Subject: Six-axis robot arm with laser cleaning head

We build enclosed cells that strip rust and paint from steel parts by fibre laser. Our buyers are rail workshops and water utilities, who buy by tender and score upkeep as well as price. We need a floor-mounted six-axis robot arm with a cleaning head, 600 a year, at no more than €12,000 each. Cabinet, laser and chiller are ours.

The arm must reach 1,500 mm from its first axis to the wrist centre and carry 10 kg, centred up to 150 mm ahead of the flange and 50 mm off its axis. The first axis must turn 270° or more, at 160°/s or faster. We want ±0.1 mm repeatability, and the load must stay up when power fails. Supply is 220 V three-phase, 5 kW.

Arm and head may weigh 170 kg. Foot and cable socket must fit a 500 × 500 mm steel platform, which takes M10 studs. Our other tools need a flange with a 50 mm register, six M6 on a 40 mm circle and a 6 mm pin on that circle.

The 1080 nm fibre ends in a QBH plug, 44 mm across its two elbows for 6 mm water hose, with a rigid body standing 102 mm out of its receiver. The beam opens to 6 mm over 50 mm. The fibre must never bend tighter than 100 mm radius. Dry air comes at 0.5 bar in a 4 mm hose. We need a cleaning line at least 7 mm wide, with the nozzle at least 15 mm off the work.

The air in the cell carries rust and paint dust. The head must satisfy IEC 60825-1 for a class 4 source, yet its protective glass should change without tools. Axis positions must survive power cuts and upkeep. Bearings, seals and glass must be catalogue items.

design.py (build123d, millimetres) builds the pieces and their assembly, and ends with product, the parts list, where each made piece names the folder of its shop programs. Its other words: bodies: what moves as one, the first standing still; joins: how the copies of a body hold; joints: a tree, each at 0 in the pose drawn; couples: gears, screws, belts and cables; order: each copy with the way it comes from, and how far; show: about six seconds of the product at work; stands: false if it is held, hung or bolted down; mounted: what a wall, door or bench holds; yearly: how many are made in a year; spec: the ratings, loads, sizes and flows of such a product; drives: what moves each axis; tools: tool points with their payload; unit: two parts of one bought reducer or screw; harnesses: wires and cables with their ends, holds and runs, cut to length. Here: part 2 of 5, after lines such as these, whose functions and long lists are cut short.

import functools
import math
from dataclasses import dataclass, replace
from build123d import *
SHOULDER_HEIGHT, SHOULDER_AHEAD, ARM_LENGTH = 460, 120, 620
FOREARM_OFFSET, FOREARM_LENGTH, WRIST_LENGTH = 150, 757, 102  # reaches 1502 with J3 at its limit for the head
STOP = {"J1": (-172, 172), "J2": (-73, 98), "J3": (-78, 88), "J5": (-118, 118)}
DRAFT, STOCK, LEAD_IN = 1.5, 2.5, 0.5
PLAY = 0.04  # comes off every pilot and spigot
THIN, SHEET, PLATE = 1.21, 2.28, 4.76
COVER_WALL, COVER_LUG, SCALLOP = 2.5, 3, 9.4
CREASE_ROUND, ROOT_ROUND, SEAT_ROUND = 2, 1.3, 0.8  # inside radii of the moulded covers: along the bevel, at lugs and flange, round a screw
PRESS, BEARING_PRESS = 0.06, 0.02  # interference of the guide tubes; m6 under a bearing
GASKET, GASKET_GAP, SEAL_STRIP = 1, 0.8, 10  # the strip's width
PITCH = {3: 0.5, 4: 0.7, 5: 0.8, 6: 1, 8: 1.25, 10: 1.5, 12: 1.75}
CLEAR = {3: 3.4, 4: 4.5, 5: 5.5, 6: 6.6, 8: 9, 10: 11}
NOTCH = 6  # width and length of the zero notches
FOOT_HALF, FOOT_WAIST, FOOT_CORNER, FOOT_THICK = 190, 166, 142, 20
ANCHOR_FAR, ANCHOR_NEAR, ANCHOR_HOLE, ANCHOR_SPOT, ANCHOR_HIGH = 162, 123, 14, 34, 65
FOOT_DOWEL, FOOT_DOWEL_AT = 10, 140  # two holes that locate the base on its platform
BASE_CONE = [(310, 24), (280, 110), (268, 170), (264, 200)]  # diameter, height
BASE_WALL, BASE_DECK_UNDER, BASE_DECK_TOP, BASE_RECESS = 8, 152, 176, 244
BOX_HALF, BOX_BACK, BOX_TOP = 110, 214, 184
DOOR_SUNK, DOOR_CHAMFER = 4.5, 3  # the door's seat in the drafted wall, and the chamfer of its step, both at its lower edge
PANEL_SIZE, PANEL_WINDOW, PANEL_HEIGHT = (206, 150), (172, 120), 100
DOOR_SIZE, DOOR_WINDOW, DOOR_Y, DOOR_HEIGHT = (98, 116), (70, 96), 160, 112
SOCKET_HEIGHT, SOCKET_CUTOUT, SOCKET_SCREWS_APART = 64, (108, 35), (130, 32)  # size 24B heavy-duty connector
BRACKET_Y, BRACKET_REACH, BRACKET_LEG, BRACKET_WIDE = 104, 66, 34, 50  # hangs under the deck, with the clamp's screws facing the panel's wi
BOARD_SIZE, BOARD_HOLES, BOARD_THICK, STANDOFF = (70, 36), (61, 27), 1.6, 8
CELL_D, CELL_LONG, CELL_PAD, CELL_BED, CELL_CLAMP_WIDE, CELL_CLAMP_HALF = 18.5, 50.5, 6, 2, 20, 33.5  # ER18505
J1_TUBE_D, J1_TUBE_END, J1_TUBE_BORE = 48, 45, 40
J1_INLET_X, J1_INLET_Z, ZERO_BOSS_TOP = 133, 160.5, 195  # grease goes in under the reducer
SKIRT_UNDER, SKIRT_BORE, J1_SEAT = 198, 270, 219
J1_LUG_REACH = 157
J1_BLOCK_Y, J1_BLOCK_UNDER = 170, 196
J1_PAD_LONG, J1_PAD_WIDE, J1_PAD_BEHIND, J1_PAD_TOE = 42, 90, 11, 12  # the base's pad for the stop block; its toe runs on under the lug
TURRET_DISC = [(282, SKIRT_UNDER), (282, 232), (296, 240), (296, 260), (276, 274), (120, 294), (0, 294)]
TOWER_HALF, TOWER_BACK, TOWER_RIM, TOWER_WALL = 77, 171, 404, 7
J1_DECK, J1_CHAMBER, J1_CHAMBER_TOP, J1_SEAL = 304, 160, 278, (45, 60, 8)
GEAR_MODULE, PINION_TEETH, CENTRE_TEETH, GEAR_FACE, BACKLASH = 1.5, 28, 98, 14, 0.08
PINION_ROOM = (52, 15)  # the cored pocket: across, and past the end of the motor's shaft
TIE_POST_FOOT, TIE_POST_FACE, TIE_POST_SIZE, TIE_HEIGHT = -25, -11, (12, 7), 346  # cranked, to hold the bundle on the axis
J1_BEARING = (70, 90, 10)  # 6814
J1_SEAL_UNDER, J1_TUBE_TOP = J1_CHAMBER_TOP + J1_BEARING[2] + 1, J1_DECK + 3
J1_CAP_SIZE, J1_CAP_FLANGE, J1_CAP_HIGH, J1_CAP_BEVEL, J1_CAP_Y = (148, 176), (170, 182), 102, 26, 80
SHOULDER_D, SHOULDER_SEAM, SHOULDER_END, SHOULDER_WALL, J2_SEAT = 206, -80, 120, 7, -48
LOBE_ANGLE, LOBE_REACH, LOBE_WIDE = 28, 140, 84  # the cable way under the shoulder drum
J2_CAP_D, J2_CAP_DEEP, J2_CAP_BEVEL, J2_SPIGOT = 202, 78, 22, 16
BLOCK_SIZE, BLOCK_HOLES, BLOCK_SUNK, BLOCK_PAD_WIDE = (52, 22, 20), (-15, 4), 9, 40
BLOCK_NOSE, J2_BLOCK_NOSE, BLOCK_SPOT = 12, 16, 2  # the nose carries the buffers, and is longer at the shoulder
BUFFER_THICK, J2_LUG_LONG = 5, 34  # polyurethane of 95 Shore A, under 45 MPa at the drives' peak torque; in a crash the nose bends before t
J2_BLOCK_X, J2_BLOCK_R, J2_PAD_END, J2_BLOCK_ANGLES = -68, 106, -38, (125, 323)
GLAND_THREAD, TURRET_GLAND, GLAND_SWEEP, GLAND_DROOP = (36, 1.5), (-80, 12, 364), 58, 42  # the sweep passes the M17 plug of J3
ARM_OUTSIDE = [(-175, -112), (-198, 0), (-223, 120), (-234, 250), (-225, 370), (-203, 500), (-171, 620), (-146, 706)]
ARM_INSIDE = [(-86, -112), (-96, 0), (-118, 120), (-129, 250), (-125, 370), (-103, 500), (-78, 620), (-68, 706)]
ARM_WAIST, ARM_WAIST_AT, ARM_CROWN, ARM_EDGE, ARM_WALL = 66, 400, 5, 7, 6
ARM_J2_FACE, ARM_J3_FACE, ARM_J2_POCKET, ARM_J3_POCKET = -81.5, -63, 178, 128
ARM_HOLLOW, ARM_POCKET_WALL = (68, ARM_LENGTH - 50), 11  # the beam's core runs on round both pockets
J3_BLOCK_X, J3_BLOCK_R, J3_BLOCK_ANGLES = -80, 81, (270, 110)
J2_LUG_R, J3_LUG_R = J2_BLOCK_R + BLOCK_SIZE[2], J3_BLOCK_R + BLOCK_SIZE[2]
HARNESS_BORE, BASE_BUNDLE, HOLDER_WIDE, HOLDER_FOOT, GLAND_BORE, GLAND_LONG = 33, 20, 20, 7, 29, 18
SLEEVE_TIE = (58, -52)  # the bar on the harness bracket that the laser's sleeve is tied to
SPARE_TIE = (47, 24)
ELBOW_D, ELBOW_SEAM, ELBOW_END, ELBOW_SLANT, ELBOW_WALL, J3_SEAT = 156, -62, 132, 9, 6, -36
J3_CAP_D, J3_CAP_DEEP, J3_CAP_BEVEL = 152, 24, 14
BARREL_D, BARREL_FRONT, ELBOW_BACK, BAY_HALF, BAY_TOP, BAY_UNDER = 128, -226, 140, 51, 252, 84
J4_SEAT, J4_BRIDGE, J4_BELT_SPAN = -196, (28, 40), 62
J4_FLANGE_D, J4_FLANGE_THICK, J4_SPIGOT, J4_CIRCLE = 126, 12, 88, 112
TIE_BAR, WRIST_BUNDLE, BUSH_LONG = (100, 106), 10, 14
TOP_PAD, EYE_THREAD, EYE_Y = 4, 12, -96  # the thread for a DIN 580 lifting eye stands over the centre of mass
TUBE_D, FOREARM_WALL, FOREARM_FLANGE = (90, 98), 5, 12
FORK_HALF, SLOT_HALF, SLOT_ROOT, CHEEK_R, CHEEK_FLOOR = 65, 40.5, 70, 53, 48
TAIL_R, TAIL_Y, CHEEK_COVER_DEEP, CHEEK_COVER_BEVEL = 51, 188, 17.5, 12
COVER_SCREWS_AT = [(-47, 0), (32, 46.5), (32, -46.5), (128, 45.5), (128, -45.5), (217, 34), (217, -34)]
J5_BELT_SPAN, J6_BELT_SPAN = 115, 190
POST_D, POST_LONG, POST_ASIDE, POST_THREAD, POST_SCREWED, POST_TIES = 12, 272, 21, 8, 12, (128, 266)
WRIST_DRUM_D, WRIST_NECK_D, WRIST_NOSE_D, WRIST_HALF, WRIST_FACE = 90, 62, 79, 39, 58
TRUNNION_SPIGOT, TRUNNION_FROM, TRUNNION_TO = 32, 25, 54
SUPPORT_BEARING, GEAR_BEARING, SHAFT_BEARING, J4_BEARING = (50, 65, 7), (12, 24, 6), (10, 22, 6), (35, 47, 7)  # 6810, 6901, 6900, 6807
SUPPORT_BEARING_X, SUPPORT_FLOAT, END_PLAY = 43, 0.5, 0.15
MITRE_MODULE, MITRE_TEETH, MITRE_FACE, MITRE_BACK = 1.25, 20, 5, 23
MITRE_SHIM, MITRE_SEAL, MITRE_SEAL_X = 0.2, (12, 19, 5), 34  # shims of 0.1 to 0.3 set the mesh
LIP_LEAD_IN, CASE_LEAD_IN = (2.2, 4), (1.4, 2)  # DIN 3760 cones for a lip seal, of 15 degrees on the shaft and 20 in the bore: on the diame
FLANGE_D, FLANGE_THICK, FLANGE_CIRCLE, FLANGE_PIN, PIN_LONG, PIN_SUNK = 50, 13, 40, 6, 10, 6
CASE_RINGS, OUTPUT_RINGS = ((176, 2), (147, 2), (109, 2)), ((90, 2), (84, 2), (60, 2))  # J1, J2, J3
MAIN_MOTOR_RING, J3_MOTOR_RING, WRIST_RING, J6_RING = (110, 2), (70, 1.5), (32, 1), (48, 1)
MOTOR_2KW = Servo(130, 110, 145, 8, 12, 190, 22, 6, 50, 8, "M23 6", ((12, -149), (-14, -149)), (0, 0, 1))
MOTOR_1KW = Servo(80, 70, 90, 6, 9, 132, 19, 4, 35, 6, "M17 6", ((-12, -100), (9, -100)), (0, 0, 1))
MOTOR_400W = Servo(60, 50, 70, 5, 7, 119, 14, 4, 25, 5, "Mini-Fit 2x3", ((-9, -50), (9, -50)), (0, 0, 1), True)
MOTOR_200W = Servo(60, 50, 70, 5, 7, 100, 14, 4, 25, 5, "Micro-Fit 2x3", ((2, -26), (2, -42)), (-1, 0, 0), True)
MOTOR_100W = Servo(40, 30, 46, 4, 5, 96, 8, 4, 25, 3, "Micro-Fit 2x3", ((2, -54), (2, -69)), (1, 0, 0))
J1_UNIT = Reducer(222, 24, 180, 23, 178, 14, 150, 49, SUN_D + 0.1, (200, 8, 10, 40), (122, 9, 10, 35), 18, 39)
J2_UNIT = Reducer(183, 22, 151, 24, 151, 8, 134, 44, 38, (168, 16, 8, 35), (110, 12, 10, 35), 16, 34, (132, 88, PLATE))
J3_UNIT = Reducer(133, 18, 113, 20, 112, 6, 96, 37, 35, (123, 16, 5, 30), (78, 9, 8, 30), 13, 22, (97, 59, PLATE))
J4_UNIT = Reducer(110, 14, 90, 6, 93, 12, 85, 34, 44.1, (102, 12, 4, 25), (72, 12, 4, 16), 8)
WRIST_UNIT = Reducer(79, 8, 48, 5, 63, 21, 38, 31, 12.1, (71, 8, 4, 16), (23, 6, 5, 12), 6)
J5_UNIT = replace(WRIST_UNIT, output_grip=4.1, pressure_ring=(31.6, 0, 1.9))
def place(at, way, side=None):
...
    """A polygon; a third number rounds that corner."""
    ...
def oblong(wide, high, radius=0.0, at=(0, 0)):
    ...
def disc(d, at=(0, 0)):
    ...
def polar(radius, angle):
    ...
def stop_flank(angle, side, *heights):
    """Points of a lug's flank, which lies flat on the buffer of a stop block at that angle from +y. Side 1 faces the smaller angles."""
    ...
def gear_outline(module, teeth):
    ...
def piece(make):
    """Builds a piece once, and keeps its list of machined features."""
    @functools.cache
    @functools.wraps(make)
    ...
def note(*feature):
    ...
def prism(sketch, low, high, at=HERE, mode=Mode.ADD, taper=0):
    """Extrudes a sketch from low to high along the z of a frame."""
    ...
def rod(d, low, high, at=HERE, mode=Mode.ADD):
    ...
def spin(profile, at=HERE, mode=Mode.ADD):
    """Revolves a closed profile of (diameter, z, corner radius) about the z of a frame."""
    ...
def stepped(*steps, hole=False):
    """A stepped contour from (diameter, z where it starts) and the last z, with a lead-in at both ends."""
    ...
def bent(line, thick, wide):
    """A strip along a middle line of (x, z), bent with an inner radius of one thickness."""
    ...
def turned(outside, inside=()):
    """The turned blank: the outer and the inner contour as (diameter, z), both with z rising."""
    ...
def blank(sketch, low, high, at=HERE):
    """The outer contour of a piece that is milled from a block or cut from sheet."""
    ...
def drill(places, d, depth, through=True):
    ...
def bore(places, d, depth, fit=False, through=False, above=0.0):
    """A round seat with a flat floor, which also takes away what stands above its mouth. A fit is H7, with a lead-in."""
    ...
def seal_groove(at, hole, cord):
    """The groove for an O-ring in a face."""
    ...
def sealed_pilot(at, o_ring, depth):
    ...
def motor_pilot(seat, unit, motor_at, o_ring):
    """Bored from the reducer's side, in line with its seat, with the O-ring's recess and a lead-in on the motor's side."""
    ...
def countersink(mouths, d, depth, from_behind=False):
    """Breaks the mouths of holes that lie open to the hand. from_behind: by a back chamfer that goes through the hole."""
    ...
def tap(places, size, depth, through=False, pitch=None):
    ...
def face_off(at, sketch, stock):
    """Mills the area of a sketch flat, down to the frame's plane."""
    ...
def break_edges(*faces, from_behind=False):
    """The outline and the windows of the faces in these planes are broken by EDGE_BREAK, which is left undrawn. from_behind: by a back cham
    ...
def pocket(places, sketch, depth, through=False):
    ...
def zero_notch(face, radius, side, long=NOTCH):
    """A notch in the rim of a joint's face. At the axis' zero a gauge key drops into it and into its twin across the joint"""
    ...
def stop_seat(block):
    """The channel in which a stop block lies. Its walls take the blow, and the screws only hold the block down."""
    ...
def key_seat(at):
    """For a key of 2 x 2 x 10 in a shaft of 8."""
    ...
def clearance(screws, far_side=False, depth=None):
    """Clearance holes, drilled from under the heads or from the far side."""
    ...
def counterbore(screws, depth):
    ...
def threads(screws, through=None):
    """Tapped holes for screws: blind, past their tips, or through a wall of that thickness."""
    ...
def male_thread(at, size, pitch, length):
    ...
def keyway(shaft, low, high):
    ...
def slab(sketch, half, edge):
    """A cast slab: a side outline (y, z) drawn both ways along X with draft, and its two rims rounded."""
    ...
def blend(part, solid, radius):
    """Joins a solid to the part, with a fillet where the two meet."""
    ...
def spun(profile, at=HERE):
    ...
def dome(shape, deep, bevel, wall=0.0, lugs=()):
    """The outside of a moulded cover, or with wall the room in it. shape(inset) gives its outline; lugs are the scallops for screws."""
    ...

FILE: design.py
# ================================================================ base
def foot_outline():
    with BuildSketch() as sketch:
        with BuildLine():
            for k in range(4):
                a, b, c, d, e, f = (Vector(p).rotate(Axis.Z, 90 * k) for p in (
                    (FOOT_HALF, -FOOT_CORNER), (FOOT_HALF, -108), (FOOT_WAIST, 0), (FOOT_HALF, 108), (FOOT_HALF, FOOT_CORNER), (FOOT_CORNER, FOOT_HALF)))
                Line(a, b)
                ThreePointArc(b, c, d)
                Polyline(d, e, f)
        make_face()
        fillet(sketch.vertices(), 16)
    return sketch.sketch


@functools.cache
def base_skin():
    with BuildPart() as part:
        prism(foot_outline(), -STOCK, FOOT_THICK + 1, taper=DRAFT)
        spin([(0, FOOT_THICK), (BASE_CONE[0][0] + 12, FOOT_THICK), *((*p, r) for p, r in zip(BASE_CONE, (6, 300, 300))), BASE_CONE[-1], (0, BASE_CONE[-1][1])])
        prism(oblong(2 * BOX_HALF + 11, 170, 10, (0, BOX_BACK + 5.5 - 85)), -STOCK, BOX_TOP, taper=1.1)
        for toe, top in ((0, BLOCK_SUNK), (J1_PAD_TOE, -1)):
            prism(oblong(J1_PAD_LONG + toe, J1_PAD_WIDE, 5, (toe / 2 - J1_PAD_BEHIND, 0)), BOX_TOP - J1_BLOCK_UNDER, top, J1_BLOCK_AT, taper=5)
        prism(oblong(16, 18, 3, (ZERO["J1"][0] - 4, 0)), BOX_TOP, ZERO_BOSS_TOP, place((0, 0, 0), UP, tuple(ZERO["J1"][1])), taper=5)
        spin([(0, BASE_DECK_TOP), (BASE_RECESS, BASE_DECK_TOP, 4), (BASE_RECESS + 4, BASE_CONE[-1][1]), (0, BASE_CONE[-1][1])], mode=Mode.SUBTRACT)
    return part.part


@functools.cache
def base_room():
    with BuildPart() as part:
        (d1, z1), (d2, z2), (d3, _), _ = ((d - 2 * BASE_WALL, z) for d, z in BASE_CONE)
        roof, boss = BASE_DECK_TOP - 14, BASE_DECK_UNDER - STOCK
        spin([(0, -STOCK), (d1 + 2, -STOCK), (d1, z1), (d2, z2), (d3, roof, 8), (0, roof)])
        prism(oblong(2 * BOX_HALF - 14, BOX_BACK - 67, 12, (0, (BOX_BACK + 53) / 2)), -STOCK, roof - 2, taper=0.5)
        spin([(0, boss), (160, boss), (190, roof), (0, roof)], mode=Mode.SUBTRACT)  # the boss for the reducer's screws and the cable bracket
        prism(oblong(2 * BOX_HALF - 18, 70, 10, (0, BOX_BACK - 44)), roof - 4, BOX_TOP - BASE_WALL, taper=2)
        prism(oblong(80, 24, 4, (J1_INLET_X - 20, 0)), roof + 1, boss + 1, mode=Mode.SUBTRACT, taper=5)  # the rib for the grease way
        prism(oblong(*PANEL_WINDOW, 10), -20, 8, PANEL_SEAT)
        prism(oblong(*DOOR_WINDOW, 8), -20, 8, DOOR_SEAT)
    return part.part


@piece
def make_base():
    with BuildPart() as part:
        add(base_skin())
        add(base_room(), mode=Mode.SUBTRACT)
        face_off(FLIP, oblong(480, 520), STOCK)
        face_off(Pos(0, 0, BASE_DECK_UNDER) * FLIP, disc(172), STOCK)
        holes = [Rot(0, 0, turn) * p for turn in (0, 180) for p in ANCHORS]
        spots, mouths = [p * Pos(0, 0, 1) for p in ANCHORS], [p * Pos(0, 0, -FOOT_THICK) * FLIP for p in holes]
        bore(spots, ANCHOR_SPOT, 1)
        countersink(spots, ANCHOR_SPOT, 1)
        drill(mouths, ANCHOR_HOLE, FOOT_THICK + 1)
        countersink(mouths, ANCHOR_HOLE, FOOT_THICK)
        countersink(ANCHORS + [Rot(0, 0, 180) * p for p in spots], ANCHOR_HOLE, FOOT_THICK, from_behind=True)
        bore([Pos(s * FOOT_DOWEL_AT, -s * FOOT_DOWEL_AT) * FLIP for s in (-1, 1)], FOOT_DOWEL, 12, fit=True)
        seat = J1_SEAT - J1_UNIT.face
        bore(Pos(0, 0, BASE_DECK_TOP), J1_UNIT.output, BASE_DECK_TOP - seat, fit=True)
        bore(Pos(0, 0, seat), J1_TUBE_END, seat - BASE_DECK_UNDER + STOCK, fit=True, through=True)
        seal_groove(Pos(0, 0, seat), *OUTPUT_RINGS[0])
        clearance(output_screws(J1_UNIT).at(J1_AT), far_side=True)
        threads(EARTH_SCREW)
        threads(BRACKET_SCREWS)
        bore(J1_INLET_AT * Pos(0, 0, 4), 16, 4)
        tap([J1_INLET_AT], 10, 10, pitch=1)
        drill([J1_INLET_AT], 9, J1_INLET_X - J1_UNIT.grease_hole + 3, through=False)
        drill([Pos(J1_UNIT.grease_hole, 0, seat)], 6, seat - J1_INLET_Z)
        zero_notch(Pos(0, 0, ZERO_BOSS_TOP), *ZERO["J1"])
        stop_seat(J1_BLOCK_AT)
        threads(BLOCK_SCREWS.at(J1_BLOCK_AT), through=J1_BLOCK_UNDER - BOX_TOP + BASE_WALL)
        face_off(PANEL_SEAT, oblong(330, 300), 6)
        threads(PANEL_SCREWS, through=14)
        recess, mouth = oblong(DOOR_SIZE[0] + 42, DOOR_SIZE[1] + 42, 10, (-19, 19)), DOOR_SEAT * Pos(0, 0, DOOR_SUNK)
        face_off(DOOR_SEAT, recess, 6)
        note("chamfer", (mouth,), 0, DOOR_CHAMFER, recess)
        prism(recess, -DOOR_CHAMFER, 0.5, mouth, Mode.SUBTRACT, taper=-45)
        threads(DOOR_SCREWS, through=14)
        break_edges(FLIP)
        break_edges(PANEL_SEAT, DOOR_SEAT)
    return part.part


# ================================================================ turret
def shoulder_outline(inset=0.0):
    """The shoulder drum with its cable way, which points to -y."""
    with BuildSketch() as sketch:
        Circle(J2_CAP_D / 2 - inset)
        with Locations((0, -LOBE_REACH / 2)):
            RectangleRounded(LOBE_WIDE - 2 * inset, LOBE_REACH - 2 * inset, max(27 - inset, 3))
        fillet([v for v in sketch.vertices() if abs(math.hypot(v.X, v.Y) - J2_CAP_D / 2 + inset) < 0.01 and v.Y < -1], 12 + inset / 4)
    return sketch.sketch


@functools.cache
def turret_skin():
    near, far = SHOULDER_SEAM - 20, SHOULDER_END + J2_SPIGOT + STOCK
    drum = spun([(0, near), (SHOULDER_D - 1.2, near), (SHOULDER_D + 3, 0), (SHOULDER_D - 3, far), (0, far)], SHOULDER * ACROSS * Rot(0, 0, 90))
    with BuildPart() as part:
        top = TOWER_RIM + 60
        add(slab(outline([(-124, 240, 30), (-134, 300, 60), (-196, 400, 30), (-150, top, 30), (TOWER_BACK, top, 30), (TOWER_BACK, 262, 28), (110, 240, 30)]), TOWER_HALF, 24))
        blend(part, drum, 12)
        prism(oblong(400, 600), TOWER_RIM + STOCK, top + 10, mode=Mode.SUBTRACT)
        blend(part, spun([(0, SKIRT_UNDER - STOCK), (TURRET_DISC[0][0], SKIRT_UNDER - STOCK), *TURRET_DISC[1:3], (*TURRET_DISC[3], 10), (*TURRET_DISC[4], 20), *TURRET_DISC[5:]]), 4)
        root, tip = SKIRT_BORE / 2, J1_LUG_REACH - 1
        prism(outline([*stop_flank(STOP["J1"][1], -1, root, tip), (0, -J1_LUG_REACH), *stop_flank(STOP["J1"][0], 1, tip, root)]), SKIRT_UNDER - STOCK, TURRET_DISC[2][1] + 1)
        add(drum)
        rod(SHOULDER_D + 50, near, SHOULDER_SEAM - STOCK, SHOULDER * ACROSS, Mode.SUBTRACT)
        prism(oblong(LOBE_WIDE + 7, LOBE_REACH + 7, 30, (0, -LOBE_REACH / 2)), -SHOULDER_END, J2_SPIGOT + STOCK, J2_CAP_AT, taper=1.2)
        extrude(Plane.YZ * outline([(-40, TOWER_RIM - 14), (TOWER_BACK + 2, TOWER_RIM - 14, 5), (TOWER_BACK + 2, TOWER_RIM + 6), (-40, TOWER_RIM + 6)]), J1_CAP_FLANGE[0] / 2 + 1, both=True, taper=1.2)
        prism(oblong(400, 260, at=(0, 116)), TOWER_RIM + STOCK, TOWER_RIM + 10, mode=Mode.SUBTRACT)
        for angle in J2_BLOCK_ANGLES:
            prism(oblong(BLOCK_PAD_WIDE, 30, 4, (0, J2_BLOCK_R + BLOCK_SUNK - 14.5)), J2_PAD_END, SHOULDER_SEAM - STOCK, SHOULDER * Rot(angle, 0, 0) * ACROSS, taper=1.2)
        spin([(0, -12), (58, -12), (52, STOCK), (0, STOCK)], TURRET_GLAND_AT)
    return part.part


def tie_post():
    wide, thick = TIE_POST_SIZE
    face = [(TIE_POST_FOOT, J1_DECK - 7), (TIE_POST_FOOT, J1_TUBE_TOP + 9), (TIE_POST_FACE, TIE_HEIGHT - 10), (TIE_POST_FACE, TIE_HEIGHT + 9)]
    with BuildPart() as part:
        extrude(Plane.YZ * outline([*face, *((y - thick, z) for y, z in face[::-1])]), wide / 2, both=True)
        fillet(part.edges().filter_by(Axis.X).filter_by_position(Axis.Z, J1_DECK, TOWER_RIM), 3)
    return part.part


@functools.cache
def turret_room():
    with BuildPart() as part:
        inner = TOWER_HALF - TOWER_WALL
        floor = J1_DECK - 6
        add(slab(outline([(-124, floor, 20), (-182, 394, 20), (20, 394, 20), (20, floor, 20)]), inner, 17))
        prism(oblong(2 * inner - 1, TOWER_BACK - TOWER_WALL + 4, 18, (0, (TOWER_BACK - TOWER_WALL - 6) / 2)), floor + 0.5, TOWER_RIM + STOCK)
        prism(oblong(134, 196, 24, (0, 62)), floor - 1, J1_DECK + STOCK, mode=Mode.SUBTRACT)
        add(tie_post(), mode=Mode.SUBTRACT)
        rod(SHOULDER_D - 2, SHOULDER_SEAM - 10, STOCK, SHOULDER * ACROSS, Mode.SUBTRACT)
        prism(shoulder_outline(SHOULDER_WALL - 1), STOCK - SHOULDER_END, -12, J2_CAP_AT)
        prism(shoulder_outline(SHOULDER_WALL + 4), -12, J2_SPIGOT + STOCK, J2_CAP_AT)
        rod(MOTOR_2KW.pilot - 2 * STOCK, -60, 0, SHOULDER * J2_AT)
        rod(J2_UNIT.pilot - 2 * STOCK, STOCK - J2_UNIT.pilot_long - 1, STOCK, SHOULDER * J2_AT)
        rod(J2_UNIT.d + 3 - 2 * STOCK, STOCK, J2_SEAT - SHOULDER_SEAM + STOCK, SHOULDER * J2_AT)
    return part.part


@functools.cache
def turret_chamber():
    """The room for the J1 reducer and its gears."""
    step = J1_SEAT + J1_UNIT.pilot_long + 1 - STOCK
    with BuildPart() as part:
        spin([(0, SKIRT_UNDER - STOCK), (SKIRT_BORE - 2 * STOCK, SKIRT_UNDER - STOCK), (SKIRT_BORE - 6, 236, 6), (J1_UNIT.d + 10, 236, 6), (J1_UNIT.d + 4, J1_SEAT - STOCK),
              (J1_UNIT.pilot - 2 * STOCK, J1_SEAT - STOCK), (J1_UNIT.pilot - 6, step), (J1_CHAMBER + 2, step), (J1_CHAMBER, J1_CHAMBER_TOP, 4), (0, J1_CHAMBER_TOP)])
        rod(PINION_ROOM[0], -STOCK, MOTOR_2KW.tip + PINION_ROOM[1], J1_MOTOR_AT)
        rod(J1_BEARING[1] - 2 * STOCK, J1_CHAMBER_TOP, J1_SEAL_UNDER - STOCK)
    return part.part


@piece
def make_turret():
    with BuildPart() as part:
        add(turret_skin())
        add([turret_room(), turret_chamber()], mode=Mode.SUBTRACT)
        # J1 seat, from below
        face_off(Pos(0, 0, SKIRT_UNDER) * FLIP, disc(380), STOCK)
        bore(Pos(0, 0, SKIRT_UNDER) * FLIP, SKIRT_BORE, 6)
        face_off(J1_AT, disc(J1_UNIT.d + 24), STOCK)
        bore(J1_AT, J1_UNIT.pilot, J1_UNIT.pilot_long + 1, fit=True)
        threads(case_screws(J1_UNIT).at(J1_AT))
        zero_notch(Pos(0, 0, SKIRT_UNDER) * FLIP, *ZERO["J1"])
        # J1 motor deck, from above
        face_off(J1_CAP_AT, oblong(380, 260, at=(0, 130 - J1_CAP_Y - 14)), STOCK)
        threads(J1_CAP_SCREWS, through=15)
        deck = J1_MOTOR_AT * FLIP
        face_off(deck, oblong(136, 134, 15), STOCK)
        sealed_pilot(deck, MAIN_MOTOR_RING, MOTOR_2KW.shoulder)
        threads(motor_screws(MOTOR_2KW, 25).at(J1_MOTOR_AT))
        bore(Pos(0, 0, J1_CHAMBER_TOP) * FLIP, J1_BEARING[1], J1_SEAL_UNDER - J1_CHAMBER_TOP, fit=True)  # the reducer locates the gear, so this bearing floats
        bore(Pos(0, 0, J1_SEAL_UNDER) * FLIP, J1_SEAL[1], J1_SEAL[2], fit=True)
        bore(Pos(0, 0, J1_SEAL_UNDER + J1_SEAL[2]) * FLIP, J1_TUBE_D, J1_DECK + STOCK - J1_SEAL_UNDER - J1_SEAL[2], through=True)
        # J2 seat
        seat = SHOULDER * J2_AT
        face_off(seat * Pos(0, 0, J2_SEAT - SHOULDER_SEAM), disc(2 * J2_LUG_R + 8), 8)
        bore(seat * Pos(0, 0, J2_SEAT - SHOULDER_SEAM), J2_UNIT.d + 3, J2_SEAT - SHOULDER_SEAM)
        bore(seat, J2_UNIT.pilot, J2_UNIT.pilot_long + 1, fit=True)
        threads(case_screws(J2_UNIT).at(seat))
        zero_notch(seat * Pos(0, 0, J2_SEAT - SHOULDER_SEAM), *ZERO["J2"])
        # J2 motor face and the spigot for its cap
        face_off(J2_CAP_AT * Pos(0, 0, J2_SPIGOT), disc(330), STOCK)
        pocket(J2_CAP_AT * Pos(0, 0, J2_SPIGOT), shoulder_outline(-19) - shoulder_outline(COVER_WALL + 0.6), J2_SPIGOT)
        face_off(SHOULDER * J2_MOTOR_AT * FLIP, disc(176), STOCK)
        motor_pilot(seat, J2_UNIT, SHOULDER * J2_MOTOR_AT, MAIN_MOTOR_RING)
        threads(motor_screws(MOTOR_2KW, 25).at(SHOULDER * J2_MOTOR_AT))
        threads(J2_CAP_SCREWS, through=10)
        # stop pads, grease ports and the cable outlet
        for block in J2_BLOCKS:
            stop_seat(block)
            threads(BLOCK_SCREWS.at(block), through=14)
        bore([p * Pos(0, 0, 3) for p in J1_PLUGS], 16, 3)
        tap(J1_PLUGS, 10, 10, pitch=1)
        drill(J1_PLUGS[:1], 6, 67)
        drill(J1_PLUGS[1:], 6, 50)
        face_off(TURRET_GLAND_AT, disc(60), 8)
        tap([TURRET_GLAND_AT], GLAND_THREAD[0], 14, True, GLAND_THREAD[1])
        break_edges(Pos(0, 0, SKIRT_UNDER) * FLIP, J1_CAP_AT, seat * Pos(0, 0, J2_SEAT - SHOULDER_SEAM), J2_CAP_AT, J2_CAP_AT * Pos(0, 0, J2_SPIGOT))
    return part.part


def j1_cap_body(wall=0.0):
    with BuildPart() as part:
        add(dome(lambda inset: oblong(J1_CAP_SIZE[0] - 2 * inset, J1_CAP_SIZE[1] - 2 * inset, 46 - inset), J1_CAP_HIGH, J1_CAP_BEVEL, wall))
        if not wall:
            prism(oblong(*J1_CAP_FLANGE, 24), 0, COVER_LUG, taper=DRAFT)
            fillet(part.faces().filter_by(Axis.Z).sort_by(Axis.Z)[1].inner_wires()[0].edges(), ROOT_ROUND)
    return part.part


def j2_cap_body(wall=0.0):
    return dome(shoulder_outline, J2_CAP_DEEP, J2_CAP_BEVEL, wall)


def j3_cap_body(wall=0.0):
    return dome(lambda inset: disc(J3_CAP_D - 2 * inset), J3_CAP_DEEP, J3_CAP_BEVEL, wall, J3_CAP_SCREWS.places)


@piece
def make_j1_motor_cap():
    with BuildPart() as part:
        add(j1_cap_body())
        add(j1_cap_body(COVER_WALL), mode=Mode.SUBTRACT)
        clearance(J1_CAP_SCREWS.seen_from(J1_CAP_AT))
    return part.part


@piece
def make_j2_motor_cap():
    with BuildPart() as part:
        add(j2_cap_body())
        add(j2_cap_body(COVER_WALL), mode=Mode.SUBTRACT)
        clearance(J2_CAP_SCREWS.seen_from(J2_CAP_AT), depth=4)
    return part.part


@piece
def make_j3_motor_cap():
    with BuildPart() as part:
        add(j3_cap_body())
        add(j3_cap_body(COVER_WALL), mode=Mode.SUBTRACT)
        clearance(J3_CAP_SCREWS)
    return part.part


# ================================================================ lower arm
def arm_front(y, inset):
    """The beam's outline from the front, at a depth y."""
    with BuildSketch(Plane.XZ.offset(-y)) as sketch:
        with BuildLine():
            outer = Spline(*[(x + inset, z) for x, z in ARM_OUTSIDE])
            inner = Spline(*[(x - inset, z) for x, z in ARM_INSIDE[::-1]])
            Line(outer @ 1, inner @ 0)
            Line(inner @ 1, outer @ 0)
        make_face()
    return sketch.sketch


def arm_beam(inset, edge):
    """The bowed beam: its front view, crowned across its depth, cut to its side view."""
    low, high, waist = SHOULDER_D / 2 - inset, ELBOW_D / 2 - inset, ARM_WAIST - inset
    with BuildPart() as part:
        loft([arm_front(y, inset + crown) for y, crown in ((110, ARM_CROWN), (0, 0), (-110, ARM_CROWN))])
        with BuildSketch(Plane.YZ):
            with BuildLine():
                a, b = Vector(polar(low, math.radians(10))), Vector(polar(high, math.radians(-6))) + Vector(0, ARM_LENGTH)
                ThreePointArc(a, (waist, ARM_WAIST_AT), b)
                ThreePointArc(b, (0, ARM_LENGTH + high), (-b.X, b.Y))
                ThreePointArc((-b.X, b.Y), (-waist, ARM_WAIST_AT), (-a.X, a.Y))
                ThreePointArc((-a.X, a.Y), (0, -low), a)
            make_face()
        extrude(amount=-300, mode=Mode.INTERSECT)
        fillet([e for f in part.faces() if f.geom_type != GeomType.CYLINDER for e in f.edges()], edge)
    return part.part


ARM_HUBS = ((J2_AT, J2_UNIT, J2_SEAT - ARM_J2_FACE, SHOULDER_D, ARM_J2_POCKET), (ARM_TOP * J3_AT, J3_UNIT, J3_SEAT - ARM_J3_FACE, ELBOW_D, ARM_J3_POCKET))


@functools.cache
def lower_arm_skin():
    with BuildPart() as part:
        add(arm_beam(0, ARM_EDGE))
        for at, _, face, d, _ in ARM_HUBS:
            rod(d - 1, face - STOCK, face + 50, at)
        (front, rear), root = (block - stop for block, stop in zip(J2_BLOCK_ANGLES, STOP["J2"])), SHOULDER_D / 2 - 9
        prism(outline([(*p, 1) for p in (*stop_flank(front, -1, root, J2_LUG_R), *stop_flank(rear, 1, J2_LUG_R, root))]), ARM_J2_FACE - J2_LUG_LONG, ARM_J2_FACE + STOCK, ACROSS)
        for block in J3_BLOCKS:
            prism(oblong(48, BLOCK_PAD_WIDE, 4, (-4.5, 0)), -12, BLOCK_SUNK, block, taper=DRAFT)
        for pad in (UPPER_PAD_AT, LOWER_HOLDER_AT):
            prism(oblong(74, 30, 8), -12, 2, pad, taper=5)
    return part.part


def between_hubs():
    """What lies between the walls of the two hub pockets."""
    low, high = ARM_HOLLOW
    with BuildPart() as part:
        with BuildSketch(Plane.YZ) as side:
            add(oblong(300, high - low, at=(0, (low + high) / 2)))
            for at, _, _, _, d in ARM_HUBS:
                add(disc(d + 2 * ARM_POCKET_WALL, (0, at.position.Z)), mode=Mode.SUBTRACT)
            fillet(side.vertices(), 5)
        extrude(amount=-300)
    return part.part


@functools.cache
def lower_arm_room():
    with BuildPart() as part:
        beam, between = arm_beam(ARM_WALL, 5), between_hubs()
        add(beam)
        add(between, mode=Mode.INTERSECT)
        fillet(new_edges(beam, between, combined=part.part), ARM_WALL / 2)
        prism(oblong(56, 76, 20, (-168, 0)), 60, 120)
        prism(oblong(50, 60, 20, (-138, 0)), ARM_LENGTH - 95, ARM_LENGTH - 40)
        for at, unit, _, _, d in ARM_HUBS:
            floor = unit.face + unit.output_grip + STOCK
            spin([(0, floor), (d - 6, floor, 8), (d, floor + 130), (0, floor + 130)], at)
    return part.part

@piece
def make_lower_arm():
    with BuildPart() as part:
        add(lower_arm_skin())
        add(lower_arm_room(), mode=Mode.SUBTRACT)
        for (at, unit, face, d, _), o_ring, axis in zip(ARM_HUBS, OUTPUT_RINGS[1:], ("J2", "J3")):
            face_off(at * Pos(0, 0, face) * FLIP, disc(d + 70), STOCK)
            zero_notch(at * Pos(0, 0, face) * FLIP, *ZERO[axis])
            bore(at * Pos(0, 0, face) * FLIP, unit.output, unit.face - face, fit=True)
            seal_groove(at * Pos(0, 0, unit.face) * FLIP, *o_ring)
            face_off(at * ring_seat(unit), disc(unit.output + 4), STOCK)
            clearance(output_screws(unit).at(at), far_side=True)
            tap([at * Pos(r, 0, unit.face) * FLIP for r in (0, unit.grease_hole)], 10, unit.output_grip + STOCK, True, 1)
            break_edges(at * Pos(0, 0, face) * FLIP)
        for block in J3_BLOCKS:
            stop_seat(block)
            threads(BLOCK_SCREWS.at(block))
        for pad, screws in ((UPPER_PAD_AT, PAD_SCREWS), (LOWER_HOLDER_AT, holder_screws(HARNESS_BORE, 20).at(LOWER_HOLDER_AT))):
            face_off(pad, oblong(120, 44, 10), 2)
            threads(screws, through=18)
            break_edges(pad)
        threads(ARM_EARTH_SCREW, through=18)
    return part.part


# ================================================================ elbow
def elbow_bay(inset):
    """The neck and the motor bay over it, in one slab that runs on past the rear face."""
    back, r = ELBOW_BACK + 60, 24 - inset
    return slab(outline([(-62 + inset, -10, r), (-100 + inset * 1.3, 52, 60), (-196 + inset * 2, 118, r), (-176 + inset, 196 - inset / 2, r), (-104 + inset / 3, BAY_TOP - inset, r), (back, BAY_TOP - inset, r),
                         (back, BAY_UNDER + inset, r), (112 - inset / 2, BAY_UNDER + inset, 30), (62 - inset, -10, r)]), BAY_HALF - inset, 18 - inset)


BARREL_AT = place((0, 0, FOREARM_OFFSET), BACK)


@functools.cache
def elbow_skin():
    with BuildPart() as part:
        add(elbow_bay(0))
        blend(part, spun([(0, BARREL_FRONT - STOCK), (BARREL_D, BARREL_FRONT - STOCK), (BARREL_D, ELBOW_BACK + 90), (0, ELBOW_BACK + 90)], BARREL_AT * Rot(0, 0, 90)), 10)
        blend(part, spun([(0, ELBOW_SEAM - STOCK), (ELBOW_D, ELBOW_SEAM - STOCK), (ELBOW_D + 2.5, 0), (ELBOW_D - 3.7, 160), (0, 160)], ACROSS * Rot(0, 0, -90)), 6)
        prism(disc(300), STOCK, 60, J3_CAP_AT, Mode.SUBTRACT)
        prism(oblong(300, 600), STOCK, 100, REAR_COVER_AT, Mode.SUBTRACT)
        (rear, front), root = (block - stop for block, stop in zip(J3_BLOCK_ANGLES, STOP["J3"])), ELBOW_D / 2 - 6
        prism(outline([(*p, 1.5) for p in (*stop_flank(rear, -1, root, J3_LUG_R), *stop_flank(front, 1, J3_LUG_R, root))]), 5 - BAY_HALF, ELBOW_SEAM - STOCK, ACROSS, taper=1)
        extrude(Plane.YZ * oblong(62, 22, 3, (-81, BAY_TOP + TOP_PAD - 11)), 38, both=True, taper=DRAFT)  # pad for the lifting eye
        spin([(0, -22), (56, -22), (50, STOCK), (0, STOCK)], ELBOW_GLAND_AT)
        spin([(0, -14), (27, -14), (24, 1.5, 2), (0, 1.5)], AIR_PORT_AT)
    return part.part


@functools.cache
def elbow_room():
    with BuildPart() as part:
        motor_face = J3_MOTOR_AT.position.X + STOCK
        add(elbow_bay(ELBOW_WALL))
        rod(BARREL_D - 2 * ELBOW_WALL, J4_SEAT + 20, ELBOW_BACK + 30, BARREL_AT)
        rod(BARREL_D + 20, BARREL_FRONT, J4_SEAT + 20, BARREL_AT, Mode.SUBTRACT)
        rod(ELBOW_D - 4, ELBOW_SEAM - 10, motor_face, ACROSS, Mode.SUBTRACT)
        rod(ELBOW_D - 2 * ELBOW_WALL - 3, motor_face, 160, ACROSS)
        prism(oblong(60, 140), J4_BRIDGE[0] - J4_BRIDGE[1], STOCK, J4_BRIDGE_AT * Pos(1, 0, 0), Mode.SUBTRACT)
        prism(oblong(10, 6, 2.5, TIE_BAR), -60, 60, ACROSS, Mode.SUBTRACT)
        spin([(0, -30), (24, -30, 4), (28, 0), (0, 0)], EYE_AT, Mode.SUBTRACT)
        for boss in (*J3_CAP_SCREWS.at(J3_CAP_AT).places, *REAR_COVER_SCREWS.at(REAR_COVER_AT).places):
            spin([(0, -30), (12, -22), (12, 40), (0, 40)], boss, Mode.SUBTRACT)
        prism(disc(300), STOCK, 60, J3_CAP_AT, Mode.SUBTRACT)
        prism(oblong(300, 600), STOCK, 100, REAR_COVER_AT, Mode.SUBTRACT)
        rod(J3_UNIT.pilot - 2 * STOCK, STOCK - J3_UNIT.pilot_long - 1, STOCK, J3_AT)
        rod(J3_UNIT.d + 2 - 2 * STOCK, STOCK, J3_SEAT - ELBOW_SEAM + STOCK, J3_AT)
        rod(J4_UNIT.pilot - 2 * STOCK, -30, STOCK, J4_AT)
        rod(J4_UNIT.d + 2 - 2 * STOCK, STOCK, J4_SEAT - BARREL_FRONT + STOCK, J4_AT)
        rod(J4_BEARING[0], -20, 10, J4_BRIDGE_AT)
    return part.part


@piece
def make_elbow_housing():
    with BuildPart() as part:
        add(elbow_skin())
        add(elbow_room(), mode=Mode.SUBTRACT)
        for at, unit, deep, axis in ((J3_AT, J3_UNIT, J3_SEAT - ELBOW_SEAM, "J3"), (J4_AT, J4_UNIT, J4_SEAT - BARREL_FRONT, "J4")):
            face_off(at * Pos(0, 0, deep), disc(2 * J3_LUG_R + 12), STOCK)
            bore(at * Pos(0, 0, deep), unit.d + 2, deep)
            bore(at, unit.pilot, unit.pilot_long + 1, fit=True)
            threads(case_screws(unit).at(at))
            zero_notch(at * Pos(0, 0, deep), *ZERO[axis])
            break_edges(at * Pos(0, 0, deep))
        tap([EYE_AT], EYE_THREAD, 22)
        face_off(J3_CAP_AT, disc(230), STOCK)
        threads(J3_CAP_SCREWS.at(J3_CAP_AT))
        face_off(J3_MOTOR_AT * FLIP, disc(112), STOCK)
        motor_pilot(J3_AT, J3_UNIT, J3_MOTOR_AT, J3_MOTOR_RING)
        threads(motor_screws(MOTOR_1KW, 20).at(J3_MOTOR_AT))
        face_off(REAR_COVER_AT, oblong(220, 250, at=(0, 170)), STOCK)
        threads(REAR_COVER_SCREWS.at(REAR_COVER_AT))
        face_off(J4_BRIDGE_AT, oblong(70, 96, 15, (-2, 0)), STOCK)  # with room for the motor plate's whole travel
        seat = J4_BEARING[2] + 2 * SUPPORT_FLOAT  # the reducer locates the shaft, so this bearing floats
        bore(J4_BRIDGE_AT, J4_BEARING[1], seat, fit=True)
        bore(J4_BRIDGE_AT * Pos(0, 0, -seat), 43, J4_BRIDGE[1] - J4_BRIDGE[0] - seat, through=True)
        threads(J4_PLATE_SCREWS, through=J4_BRIDGE[1] - J4_BRIDGE[0])
        face_off(ELBOW_GLAND_AT, disc(64), STOCK)
        tap([ELBOW_GLAND_AT], GLAND_THREAD[0], 24, True, GLAND_THREAD[1])
        bore(AIR_PORT_AT * Pos(0, 0, 1.5), 16, 1.5)
        tap([AIR_PORT_AT], 10, 16, True, 1)
        break_edges(J3_CAP_AT, REAR_COVER_AT, ELBOW_GLAND_AT)
    return part.part


# ================================================================ forearm
def cheek_outline(inset=0.0):
    """A cheek from the side; x runs from the wrist centre toward the elbow."""
    a, b, lean = CHEEK_R - inset, TAIL_R - inset, math.pi / 2 - math.asin((CHEEK_R - TAIL_R) / TAIL_Y)
    (x0, y0), (x1, y1) = polar(a, lean), polar(b, lean)
    with BuildSketch() as sketch:
        with BuildLine():
            ThreePointArc((x0, y0), (-a, 0), (x0, -y0))
            Line((x0, -y0), (TAIL_Y + x1, -y1))
            ThreePointArc((TAIL_Y + x1, -y1), (TAIL_Y + b, 0), (TAIL_Y + x1, y1))
            Line((TAIL_Y + x1, y1), (x0, y0))
        make_face()
    return sketch.sketch


REARWARD = place((0, 0, 0), BACK)


@functools.cache
def forearm_skin():
    with BuildPart() as part:
        extrude(Plane.YZ * cheek_outline(-1.4), FORK_HALF + STOCK, both=True, taper=1.2)
        neck = FOREARM_END - FOREARM_FLANGE
        spin([(0, 180), (102, 180), (102, 250, 40), (TUBE_D[0], 290, 40), (TUBE_D[0], 380, 100), (TUBE_D[1], neck - 20, 40), (TUBE_D[1], neck - 5.5), (TUBE_D[1] + 3, neck - 3), (J4_FLANGE_D, neck - 1.5),
              (J4_FLANGE_D, FOREARM_END + STOCK), (0, FOREARM_END + STOCK)], REARWARD)
    return part.part


@functools.cache
def forearm_slot():
    with BuildPart() as part:
        prism(oblong(2 * (SLOT_HALF - STOCK), 160, 8, (0, SLOT_ROOT - 80)), -70, 70)
        wedge = [(seat * Pos(x, 0)).position for seat, span in zip(J5_BUFFERS, ((-20, 9), (9, -20))) for x in span]
        prism(outline([(p.Y, p.Z) for p in wedge]), -11, 11, ACROSS, Mode.SUBTRACT)  # the stop of J5
    return part.part


def motor_room_outline():
    with BuildSketch() as sketch:
        add(cheek_outline(FOREARM_WALL + 0.5) & oblong(200, 120, at=(SLOT_ROOT + 107, 0)))
        fillet(sketch.vertices().group_by(Axis.X)[0], 12)  # the corners at the fork's root feed the lower cheek in the mould
    return sketch.sketch


@functools.cache
def forearm_room():
    with BuildPart() as part:
        for cover in CHEEK_COVERS:
            prism(cheek_outline(FOREARM_WALL), CHEEK_FLOOR - FORK_HALF + 1.5, STOCK, cover)
        prism(motor_room_outline(), 1 - SLOT_HALF, SLOT_HALF - 1, ACROSS)
        prism(oblong(66, 76, 5, (J5_BELT_SPAN, 5)), -50, 50, ACROSS)
        prism(oblong(46, 62, 5, (J6_BELT_SPAN, 8)), -50, 50, ACROSS)
        for boss in (p for cover in CHEEK_COVERS for p in CHEEK_SCREWS.at(cover).places):
            rod(9, CHEEK_FLOOR - FORK_HALF - 1.5, 0, boss, Mode.SUBTRACT)
        d0, d1 = (d - 2 * FOREARM_WALL for d in TUBE_D)
        spin([(0, 200), (d0 + 1, 200), (d0 + 1, 225), (d0 + 10, 250), (d0, 290), (d0, 380), (d1 - 2, FOREARM_END - 40), (J4_SPIGOT - 6, FOREARM_END - 20), (J4_SPIGOT - 6, FOREARM_END + STOCK), (0, FOREARM_END + STOCK)], REARWARD)
        prism(oblong(30, 44, 10, (213, 4)), -50, 0, ACROSS)
    return part.part


@piece
def make_forearm():
    with BuildPart() as part:
        add(forearm_skin())
        add([forearm_room(), forearm_slot()], mode=Mode.SUBTRACT)
        end = REARWARD * Pos(0, 0, FOREARM_END)
        face_off(end, disc(200), STOCK)
        bore(end, J4_SPIGOT, 4, fit=True)
        drill([J4_FLANGE_AT * J4_DOWEL_AT * FLIP], FLANGE_PIN + 0.1, PIN_LONG - PIN_SUNK + 0.4, through=False)
        clearance(FOREARM_SCREWS, far_side=True, depth=FOREARM_FLANGE + 4)
        note("undercut", (end * Pos(0, 0, -FOREARM_FLANGE),), TUBE_D[1] + 2, 5, J4_FLANGE_D)
        prism(disc(J4_FLANGE_D + 2) - disc(TUBE_D[1] + 2), -FOREARM_FLANGE - 5, -FOREARM_FLANGE, end, Mode.SUBTRACT)
        web = CHEEK_FLOOR - SLOT_HALF
        pocket([side * Pos(s * (SLOT_HALF - 10), 0, CHEEK_R + 2) for side in (HERE, FLIP) for s in (-1, 1)], oblong(20, 132, 9.6), CHEEK_R + 2.5)  # the fork's inner faces
        for cover in CHEEK_COVERS:
            face_off(cover, oblong(400, 200, at=(90, 0)), STOCK)
            threads(CHEEK_SCREWS.at(cover))
            face_off(cover * Pos(0, 0, CHEEK_FLOOR - FORK_HALF), cheek_outline(11.5), 1.5)
        left, right = (cover * Pos(0, 0, CHEEK_FLOOR - FORK_HALF) for cover in CHEEK_COVERS)
        bore(left, WRIST_UNIT.nose, web, fit=True, through=True)
        threads(J5_CASE_SCREWS, through=web)
        drill([J5_ZERO_AT], NOTCH, web)  # a pin through it finds the wrist's zero notch
        face_off(right, oblong(24, 34, 10, (J6_BELT_SPAN + 29, 0)), 1.5)  # room for the motor plate's whole travel
        floor = SUPPORT_BEARING_X - SUPPORT_FLOAT  # the reducer's bearing locates the wrist, so this one floats
        bore(right, SUPPORT_BEARING[1], CHEEK_FLOOR - floor, fit=True)
        bore(ACROSS * Pos(0, 0, floor), SUPPORT_BEARING[1] - 4, floor - SLOT_HALF, through=True)
        threads(replace(J5_PLATE_SCREWS, places=J5_PLATE_SCREWS.places[:1]))
        threads(replace(J6_PLATE_SCREWS, places=J5_PLATE_SCREWS.places[1:] + J6_PLATE_SCREWS.places), through=web + 1)
        break_edges(end, *CHEEK_COVERS)
        break_edges(end * Pos(0, 0, -FOREARM_FLANGE) * FLIP, *(cover * Pos(0, 0, SLOT_HALF - FORK_HALF) * FLIP for cover in CHEEK_COVERS), from_behind=True)
    return part.part


def cheek_cover_body(wall=0.0):
    return dome(cheek_outline, CHEEK_COVER_DEEP, CHEEK_COVER_BEVEL, wall, CHEEK_SCREWS.places)


@piece
def make_cheek_cover():
    with BuildPart() as part:
        add(cheek_cover_body())
        add(cheek_cover_body(COVER_WALL), mode=Mode.SUBTRACT)
        clearance(CHEEK_SCREWS)
    return part.part


# ================================================================ wrist
@functools.cache
def wrist_skin():
    with BuildPart() as part:
        end = WRIST_HALF + STOCK
        spin([(0, -end), (WRIST_DRUM_D, -end), (WRIST_DRUM_D, -14, 6), (WRIST_NECK_D, -8, 5), (WRIST_NECK_D, end), (0, end)], ACROSS)
        blend(part, spun([(0, 0), (WRIST_NECK_D - 6, 0), (WRIST_NOSE_D, 42, 20), (WRIST_NOSE_D, WRIST_FACE + STOCK), (0, WRIST_FACE + STOCK)], ALONG), 4)
    return part.part


@functools.cache
def wrist_room():
    with BuildPart() as part:
        rod(TRUNNION_SPIGOT - 2 * STOCK, -16, WRIST_HALF + STOCK, ACROSS)
        rod(25, 0, WRIST_FACE + STOCK, ALONG)
    return part.part


@piece
def make_wrist_body():
    with BuildPart() as part:
        add(wrist_skin())
        add(wrist_room(), mode=Mode.SUBTRACT)
        left, right = place((-WRIST_HALF, 0, 0), LEFT), place((WRIST_HALF, 0, 0), RIGHT)
        seat = J5_AT.position.X + WRIST_UNIT.face
        face_off(left, disc(2 * WRIST_FACE + 8), STOCK)  # both side cuts run on over the nose
        zero_notch(left, *ZERO["J5"])
        bore(left, WRIST_UNIT.nose + 2, WRIST_HALF + seat - 1.5)
        bore(place((seat - 1.5, 0, 0), LEFT), WRIST_UNIT.output, 1.5, fit=True)
        seal_groove(place((seat, 0, 0), LEFT), *WRIST_RING)
        clearance(output_screws(J5_UNIT).at(J5_AT), far_side=True)
        face_off(right, disc(2 * WRIST_FACE + 8), STOCK)
        sealed_pilot(right, WRIST_RING, WRIST_HALF - seat - J5_UNIT.output_grip)
        threads(TRUNNION_SCREWS.at(ACROSS))
        face_off(J6_AT, disc(140), STOCK)
        sealed_pilot(J6_AT, J6_RING, WRIST_UNIT.pilot_long + 1)
        bore(J6_AT * Pos(0, 0, -WRIST_UNIT.pilot_long - 1), 30, WRIST_FACE - WRIST_UNIT.pilot_long - 5)
        threads(case_screws(WRIST_UNIT).at(J6_AT))
        zero_notch(J6_AT, *ZERO["J6"])
        bore([p * Pos(0, 0, 4) for p in WRIST_PLUGS], 15, 4)
        tap(WRIST_PLUGS, 10, 15, True, 1)
    return part.part


@piece
def make_trunnion():
    seat, collar = SUPPORT_BEARING[0], SUPPORT_BEARING_X + SUPPORT_BEARING[2]
    (lip, case, wide), mouth = MITRE_SEAL, TRUNNION_FROM + GEAR_BEARING[2]
    with BuildPart() as part:
        seats = stepped((GEAR_BEARING[1], TRUNNION_FROM), (case, mouth + CASE_LEAD_IN[1]), (lip + 3, MITRE_SEAL_X + wide), (SHAFT_BEARING[1] - 3, SHAFT_BEARING_X - 2),
                        (SHAFT_BEARING[1], SHAFT_BEARING_X), TRUNNION_TO, hole=True)
        seats[2:3] = (GEAR_BEARING[1], mouth), (case + CASE_LEAD_IN[0], mouth)  # a cone leads the seal in, up to its shoulder
        turned(stepped((TRUNNION_SPIGOT - PLAY, TRUNNION_FROM), (seat + BEARING_PRESS, WRIST_HALF), (seat + 4, collar), TRUNNION_TO), seats)
        clearance(TRUNNION_SCREWS)
    return part.part


@piece
def make_mitre_shaft():
    shoulder, tip = CHEEK_FLOOR + MOTOR_100W.shoulder, CHEEK_FLOOR + MOTOR_100W.tip
    with BuildPart() as part:
        cone = SHAFT_BEARING_X - 1
        seats = stepped((7.98, 10), (GEAR_BEARING[0] + 3, MITRE_BACK + MITRE_SHIM), (GEAR_BEARING[0], TRUNNION_FROM), (SHAFT_BEARING[0], cone), (7.98, shoulder), tip)
        seats[6] = (GEAR_BEARING[0], cone - LIP_LEAD_IN[1])  # the seal's lip clears key seat and step, and rides up this cone
        turned(seats)
        key_seat(MITRE_KEY_AT)
        key_seat(PULLEY_KEY_AT)
        threads(pulley_screw(3).at(Pos(0, 0, CHEEK_FLOOR)))
    return part.part


@piece
def make_tool_flange():
    with BuildPart() as part:
        turned(stepped((FLANGE_D - PLAY, -1.5), FLANGE_THICK))
        bore(Pos(0, 0, -1.5) * FLIP, WRIST_UNIT.output, 1.5, fit=True)
        counterbore(output_screws(WRIST_UNIT).at(Pos(0, 0, -WRIST_UNIT.face)), FLANGE_THICK - WRIST_UNIT.output_grip)
        threads(TOOL_SCREWS.seen_from(FLANGE_AT), through=FLANGE_THICK + 1.5)
        bore(Pos(FLANGE_CIRCLE / 2, 0, FLANGE_THICK), FLANGE_PIN, PIN_SUNK, fit=True)
        zero_notch(Pos(0, 0, -1.5) * FLIP, *ZERO["flange"])
    return part.part


# ================================================================ sheet metal of base, arm and elbow
@piece
def make_connector_panel():
    with BuildPart() as part:
        blank(oblong(*PANEL_SIZE, 6), 0, SHEET)
        to_panel = PANEL_AT.inverse()
        pocket(to_panel * SOCKET_AT, oblong(*SOCKET_CUTOUT, 2), SHEET, True)
        clearance(PANEL_SCREWS.at(to_panel))
        drill(within(to_panel, SOCKET_NUTS), 5.4, SHEET)
        drill([to_panel * p * FLIP for p in BOARD_STANDOFFS], 4.2, SHEET)
        drill([to_panel * p * FLIP * Pos(0, 0, SHEET) for p in PANEL_EARTHS], 5, SHEET)
    return part.part


@piece
def make_battery_door():
    with BuildPart() as part:
        blank(oblong(*DOOR_SIZE, 6), 0, SHEET)
        clearance(DOOR_SCREWS.seen_from(DOOR_AT))
        drill([DOOR_AT.inverse() * p * FLIP for p in CELL_STANDOFFS], 4.2, SHEET)
    return part.part


def gasket(contour, window, screws):
    """At its free thickness, about the middle of the gap that it is squeezed into."""
    top = (GASKET_GAP + GASKET) / 2
    blank(contour, top - GASKET, top)
    pocket(Pos(0, 0, top), window, GASKET, True)
    drill([Pos(p.position.X, p.position.Y, top) for p in screws.places], CLEAR[screws.size], GASKET)


def strip_gasket(wide, high, screws):
    """Four lengths of sealing strip, butted at the corners and drawn as one. wide and high are those of its middle line."""
    gasket(oblong(wide + SEAL_STRIP, high + SEAL_STRIP, 4), oblong(wide - SEAL_STRIP, high - SEAL_STRIP), screws)


@piece
def make_panel_gasket():
    with BuildPart() as part:
        strip_gasket(190, 134, PANEL_SCREWS.seen_from(PANEL_SEAT))
    return part.part


@piece
def make_door_gasket():
    with BuildPart() as part:
        strip_gasket(84, 106, DOOR_SCREWS.seen_from(DOOR_SEAT))
    return part.part


@piece
def make_cheek_gasket():
    with BuildPart() as part:
        gasket(cheek_outline(), cheek_outline(FOREARM_WALL) - [disc(11, at) for at in COVER_SCREWS_AT], CHEEK_SCREWS)
    return part.part


@piece
def make_battery_clamp():
    side, low, high = CELL_D + 0.4 + THIN / 2, STANDOFF - SHEET + THIN / 2, CELL_BED + CELL_D + THIN / 2
    with BuildPart() as part:
        bent([(-CELL_CLAMP_HALF, low), (-side, low), (-side, high), (side, high), (side, low), (CELL_CLAMP_HALF, low)], THIN, CELL_CLAMP_WIDE)
        clearance(CELL_SCREWS.seen_from(CELLS_AT))
    return part.part


@piece
def make_cable_bracket():
    with BuildPart() as part:
        bent([(PLATE / 2, -BRACKET_LEG), (PLATE / 2, -PLATE / 2), (BRACKET_REACH, -PLATE / 2)], PLATE, BRACKET_WIDE)
        clearance(BRACKET_SCREWS.seen_from(BRACKET_AT), far_side=True)
        threads(holder_screws(BASE_BUNDLE).at(BASE_HOLDER_AT).seen_from(BRACKET_AT), through=PLATE)
    return part.part


@piece
def make_cable_post():
    """Reaches from the J4 flange through the forearm's tube to the motors. The wrist harness is tied to it before the forearm goes on; a pin in a tie's hole tightens it."""
    foot = [(POST_THREAD - 1.6, -POST_SCREWED), (POST_THREAD, 0.8 - POST_SCREWED), (POST_THREAD, -2), (POST_THREAD - 1.6, -2), (POST_THREAD - 1.6, 0)]
    with BuildPart() as part:
        turned([*foot, (POST_D, 0), (POST_D, POST_LONG - 2), (POST_D - 4, POST_LONG)])
        male_thread(Pos(0, 0, -POST_SCREWED) * FLIP, POST_THREAD, PITCH[POST_THREAD], POST_SCREWED - 2)
        drill([place((POST_D / 2, 0, z), RIGHT) for z in POST_TIES], CLEAR[4], POST_D)
    return part.part


@piece
def make_harness_bracket():
    x, y = SLEEVE_TIE
    with BuildPart() as part:
        blank(outline([(-30, -12, 6), (30, y - 14, 6), (x + 4, y - 14, 6), (x + 4, y + 14, 12), (x - 3, 54, 6), (-14, 54, 6), (-30, 12, 6)]), 0, PLATE)
        clearance(PAD_SCREWS.seen_from(UPPER_PAD_AT))
        drill([Pos(0, 0, PLATE), Pos(*SPARE_TIE, PLATE)], CLEAR[ARM_EARTH_SCREW.size], PLATE)
        pocket(Pos(x - 7, y, PLATE), oblong(6, 14, 2.9), PLATE, True)
        threads(holder_screws(HARNESS_BORE).at(UPPER_HOLDER_AT).seen_from(UPPER_PAD_AT), through=PLATE)
    return part.part


@piece
def make_elbow_rear_cover():
    with BuildPart() as part:
        blank(oblong(2 * BAY_HALF, BAY_TOP - BAY_UNDER - 1, 18, (0, (BAY_TOP + BAY_UNDER) / 2)) + disc(BARREL_D, (0, FOREARM_OFFSET)), 0, SHEET)
        clearance(REAR_COVER_SCREWS)
    return part.part


def stop_block_with(nose):
    (long, wide, high), more = BLOCK_SIZE, nose - BLOCK_NOSE
    rebates = [oblong(40, 20, 4.5, (long / 2 - BLOCK_NOSE + 15.5, s * (wide / 2 - BUFFER_THICK + 10))) for s in (-1, 1)]
    blank(oblong(long + more, wide, 3, (more / 2, 0)) - rebates, 0, high)
    counterbore(BLOCK_SCREWS, BLOCK_SPOT)


@piece
def make_stop_block():
    with BuildPart() as part:
        stop_block_with(BLOCK_NOSE)
    return part.part


@piece
def make_shoulder_stop_block():
    with BuildPart() as part:
        stop_block_with(J2_BLOCK_NOSE)
    return part.part


@piece
def make_stop_buffer():
    with BuildPart() as part:
        blank(oblong(BLOCK_NOSE, BLOCK_SIZE[2]), 0, BUFFER_THICK)
    return part.part


@piece
def make_shoulder_stop_buffer():
    with BuildPart() as part:
        blank(oblong(J2_BLOCK_NOSE, BLOCK_SIZE[2]), 0, BUFFER_THICK)
    return part.part


@piece
def make_pressure_ring(unit):
    d, hole, thick = unit.pressure_ring
    with BuildPart() as part:
        blank(disc(d), 0, thick)
        if hole:
            drill([Pos(0, 0, thick)], hole, thick)
        clearance(output_screws(unit).seen_from(ring_seat(unit)), depth=thick)
    return part.part


def motor_plate(contour, motor, motor_at, screws):
    """The slots let the motor slide to tension its belt."""
    blank(contour, 0, PLATE)
    drill([motor_at * Pos(0, 0, PLATE)], motor.pilot + 0.3, PLATE)
    threads(motor_screws(motor, 12).at(motor_at), through=PLATE)
    pocket(screws.places, oblong(7, 4.6, 2.29), PLATE, True)

@piece
def make_j4_motor_plate():
    half = [(-J4_BELT_SPAN - 30, 30, 5), (-27, 30, 4), (-24, 44, 8), (26, 44, 8)]
    with BuildPart() as part:
        motor_plate(outline([*half, *((x, -y, r) for x, y, r in half[::-1])]), MOTOR_400W, Pos(-J4_BELT_SPAN, 0, 0), J4_PLATE_SCREWS.seen_from(J4_BRIDGE_AT))
        drill([Pos(0, 0, PLATE)], 44, PLATE)
    return part.part


@piece
def make_j5_motor_plate():
    with BuildPart() as part:
        motor_plate(oblong(99, 64, 5), MOTOR_200W, HERE, J5_PLATE_SCREWS.seen_from(J5_MOTOR_AT))
    return part.part


@piece
def make_j6_motor_plate():
    with BuildPart() as part:
        motor_plate(outline([(-40, -32, 4), (14, -32, 4), (37, -5, 4), (37, 5, 4), (23, 23, 4), (-40, 23, 4)]), MOTOR_100W, HERE, J6_PLATE_SCREWS.seen_from(J6_MOTOR_AT))
    return part.part


# ================================================================ gears, shafts and pulleys
def gear_teeth(teeth, low, high):
    note("hob", (Pos(0, 0, high),), GEAR_MODULE, high - low, teeth)
    prism(disc(GEAR_MODULE * (teeth + 4)) - gear_outline(GEAR_MODULE, teeth), low, high, mode=Mode.SUBTRACT)


@piece
def make_j1_pinion():
    m, tips = MOTOR_2KW, GEAR_MODULE * (PINION_TEETH + 2)
    end = m.tip + 0.5
    start = end - GEAR_FACE - 4
    with BuildPart() as part:
        turned([(36, m.shoulder), (36, start), (tips, start), (tips, end)], stepped((m.shaft, m.shoulder), end, hole=True))
        gear_teeth(PINION_TEETH, start, end)
        keyway(m.shaft, m.shoulder, end)
    return part.part
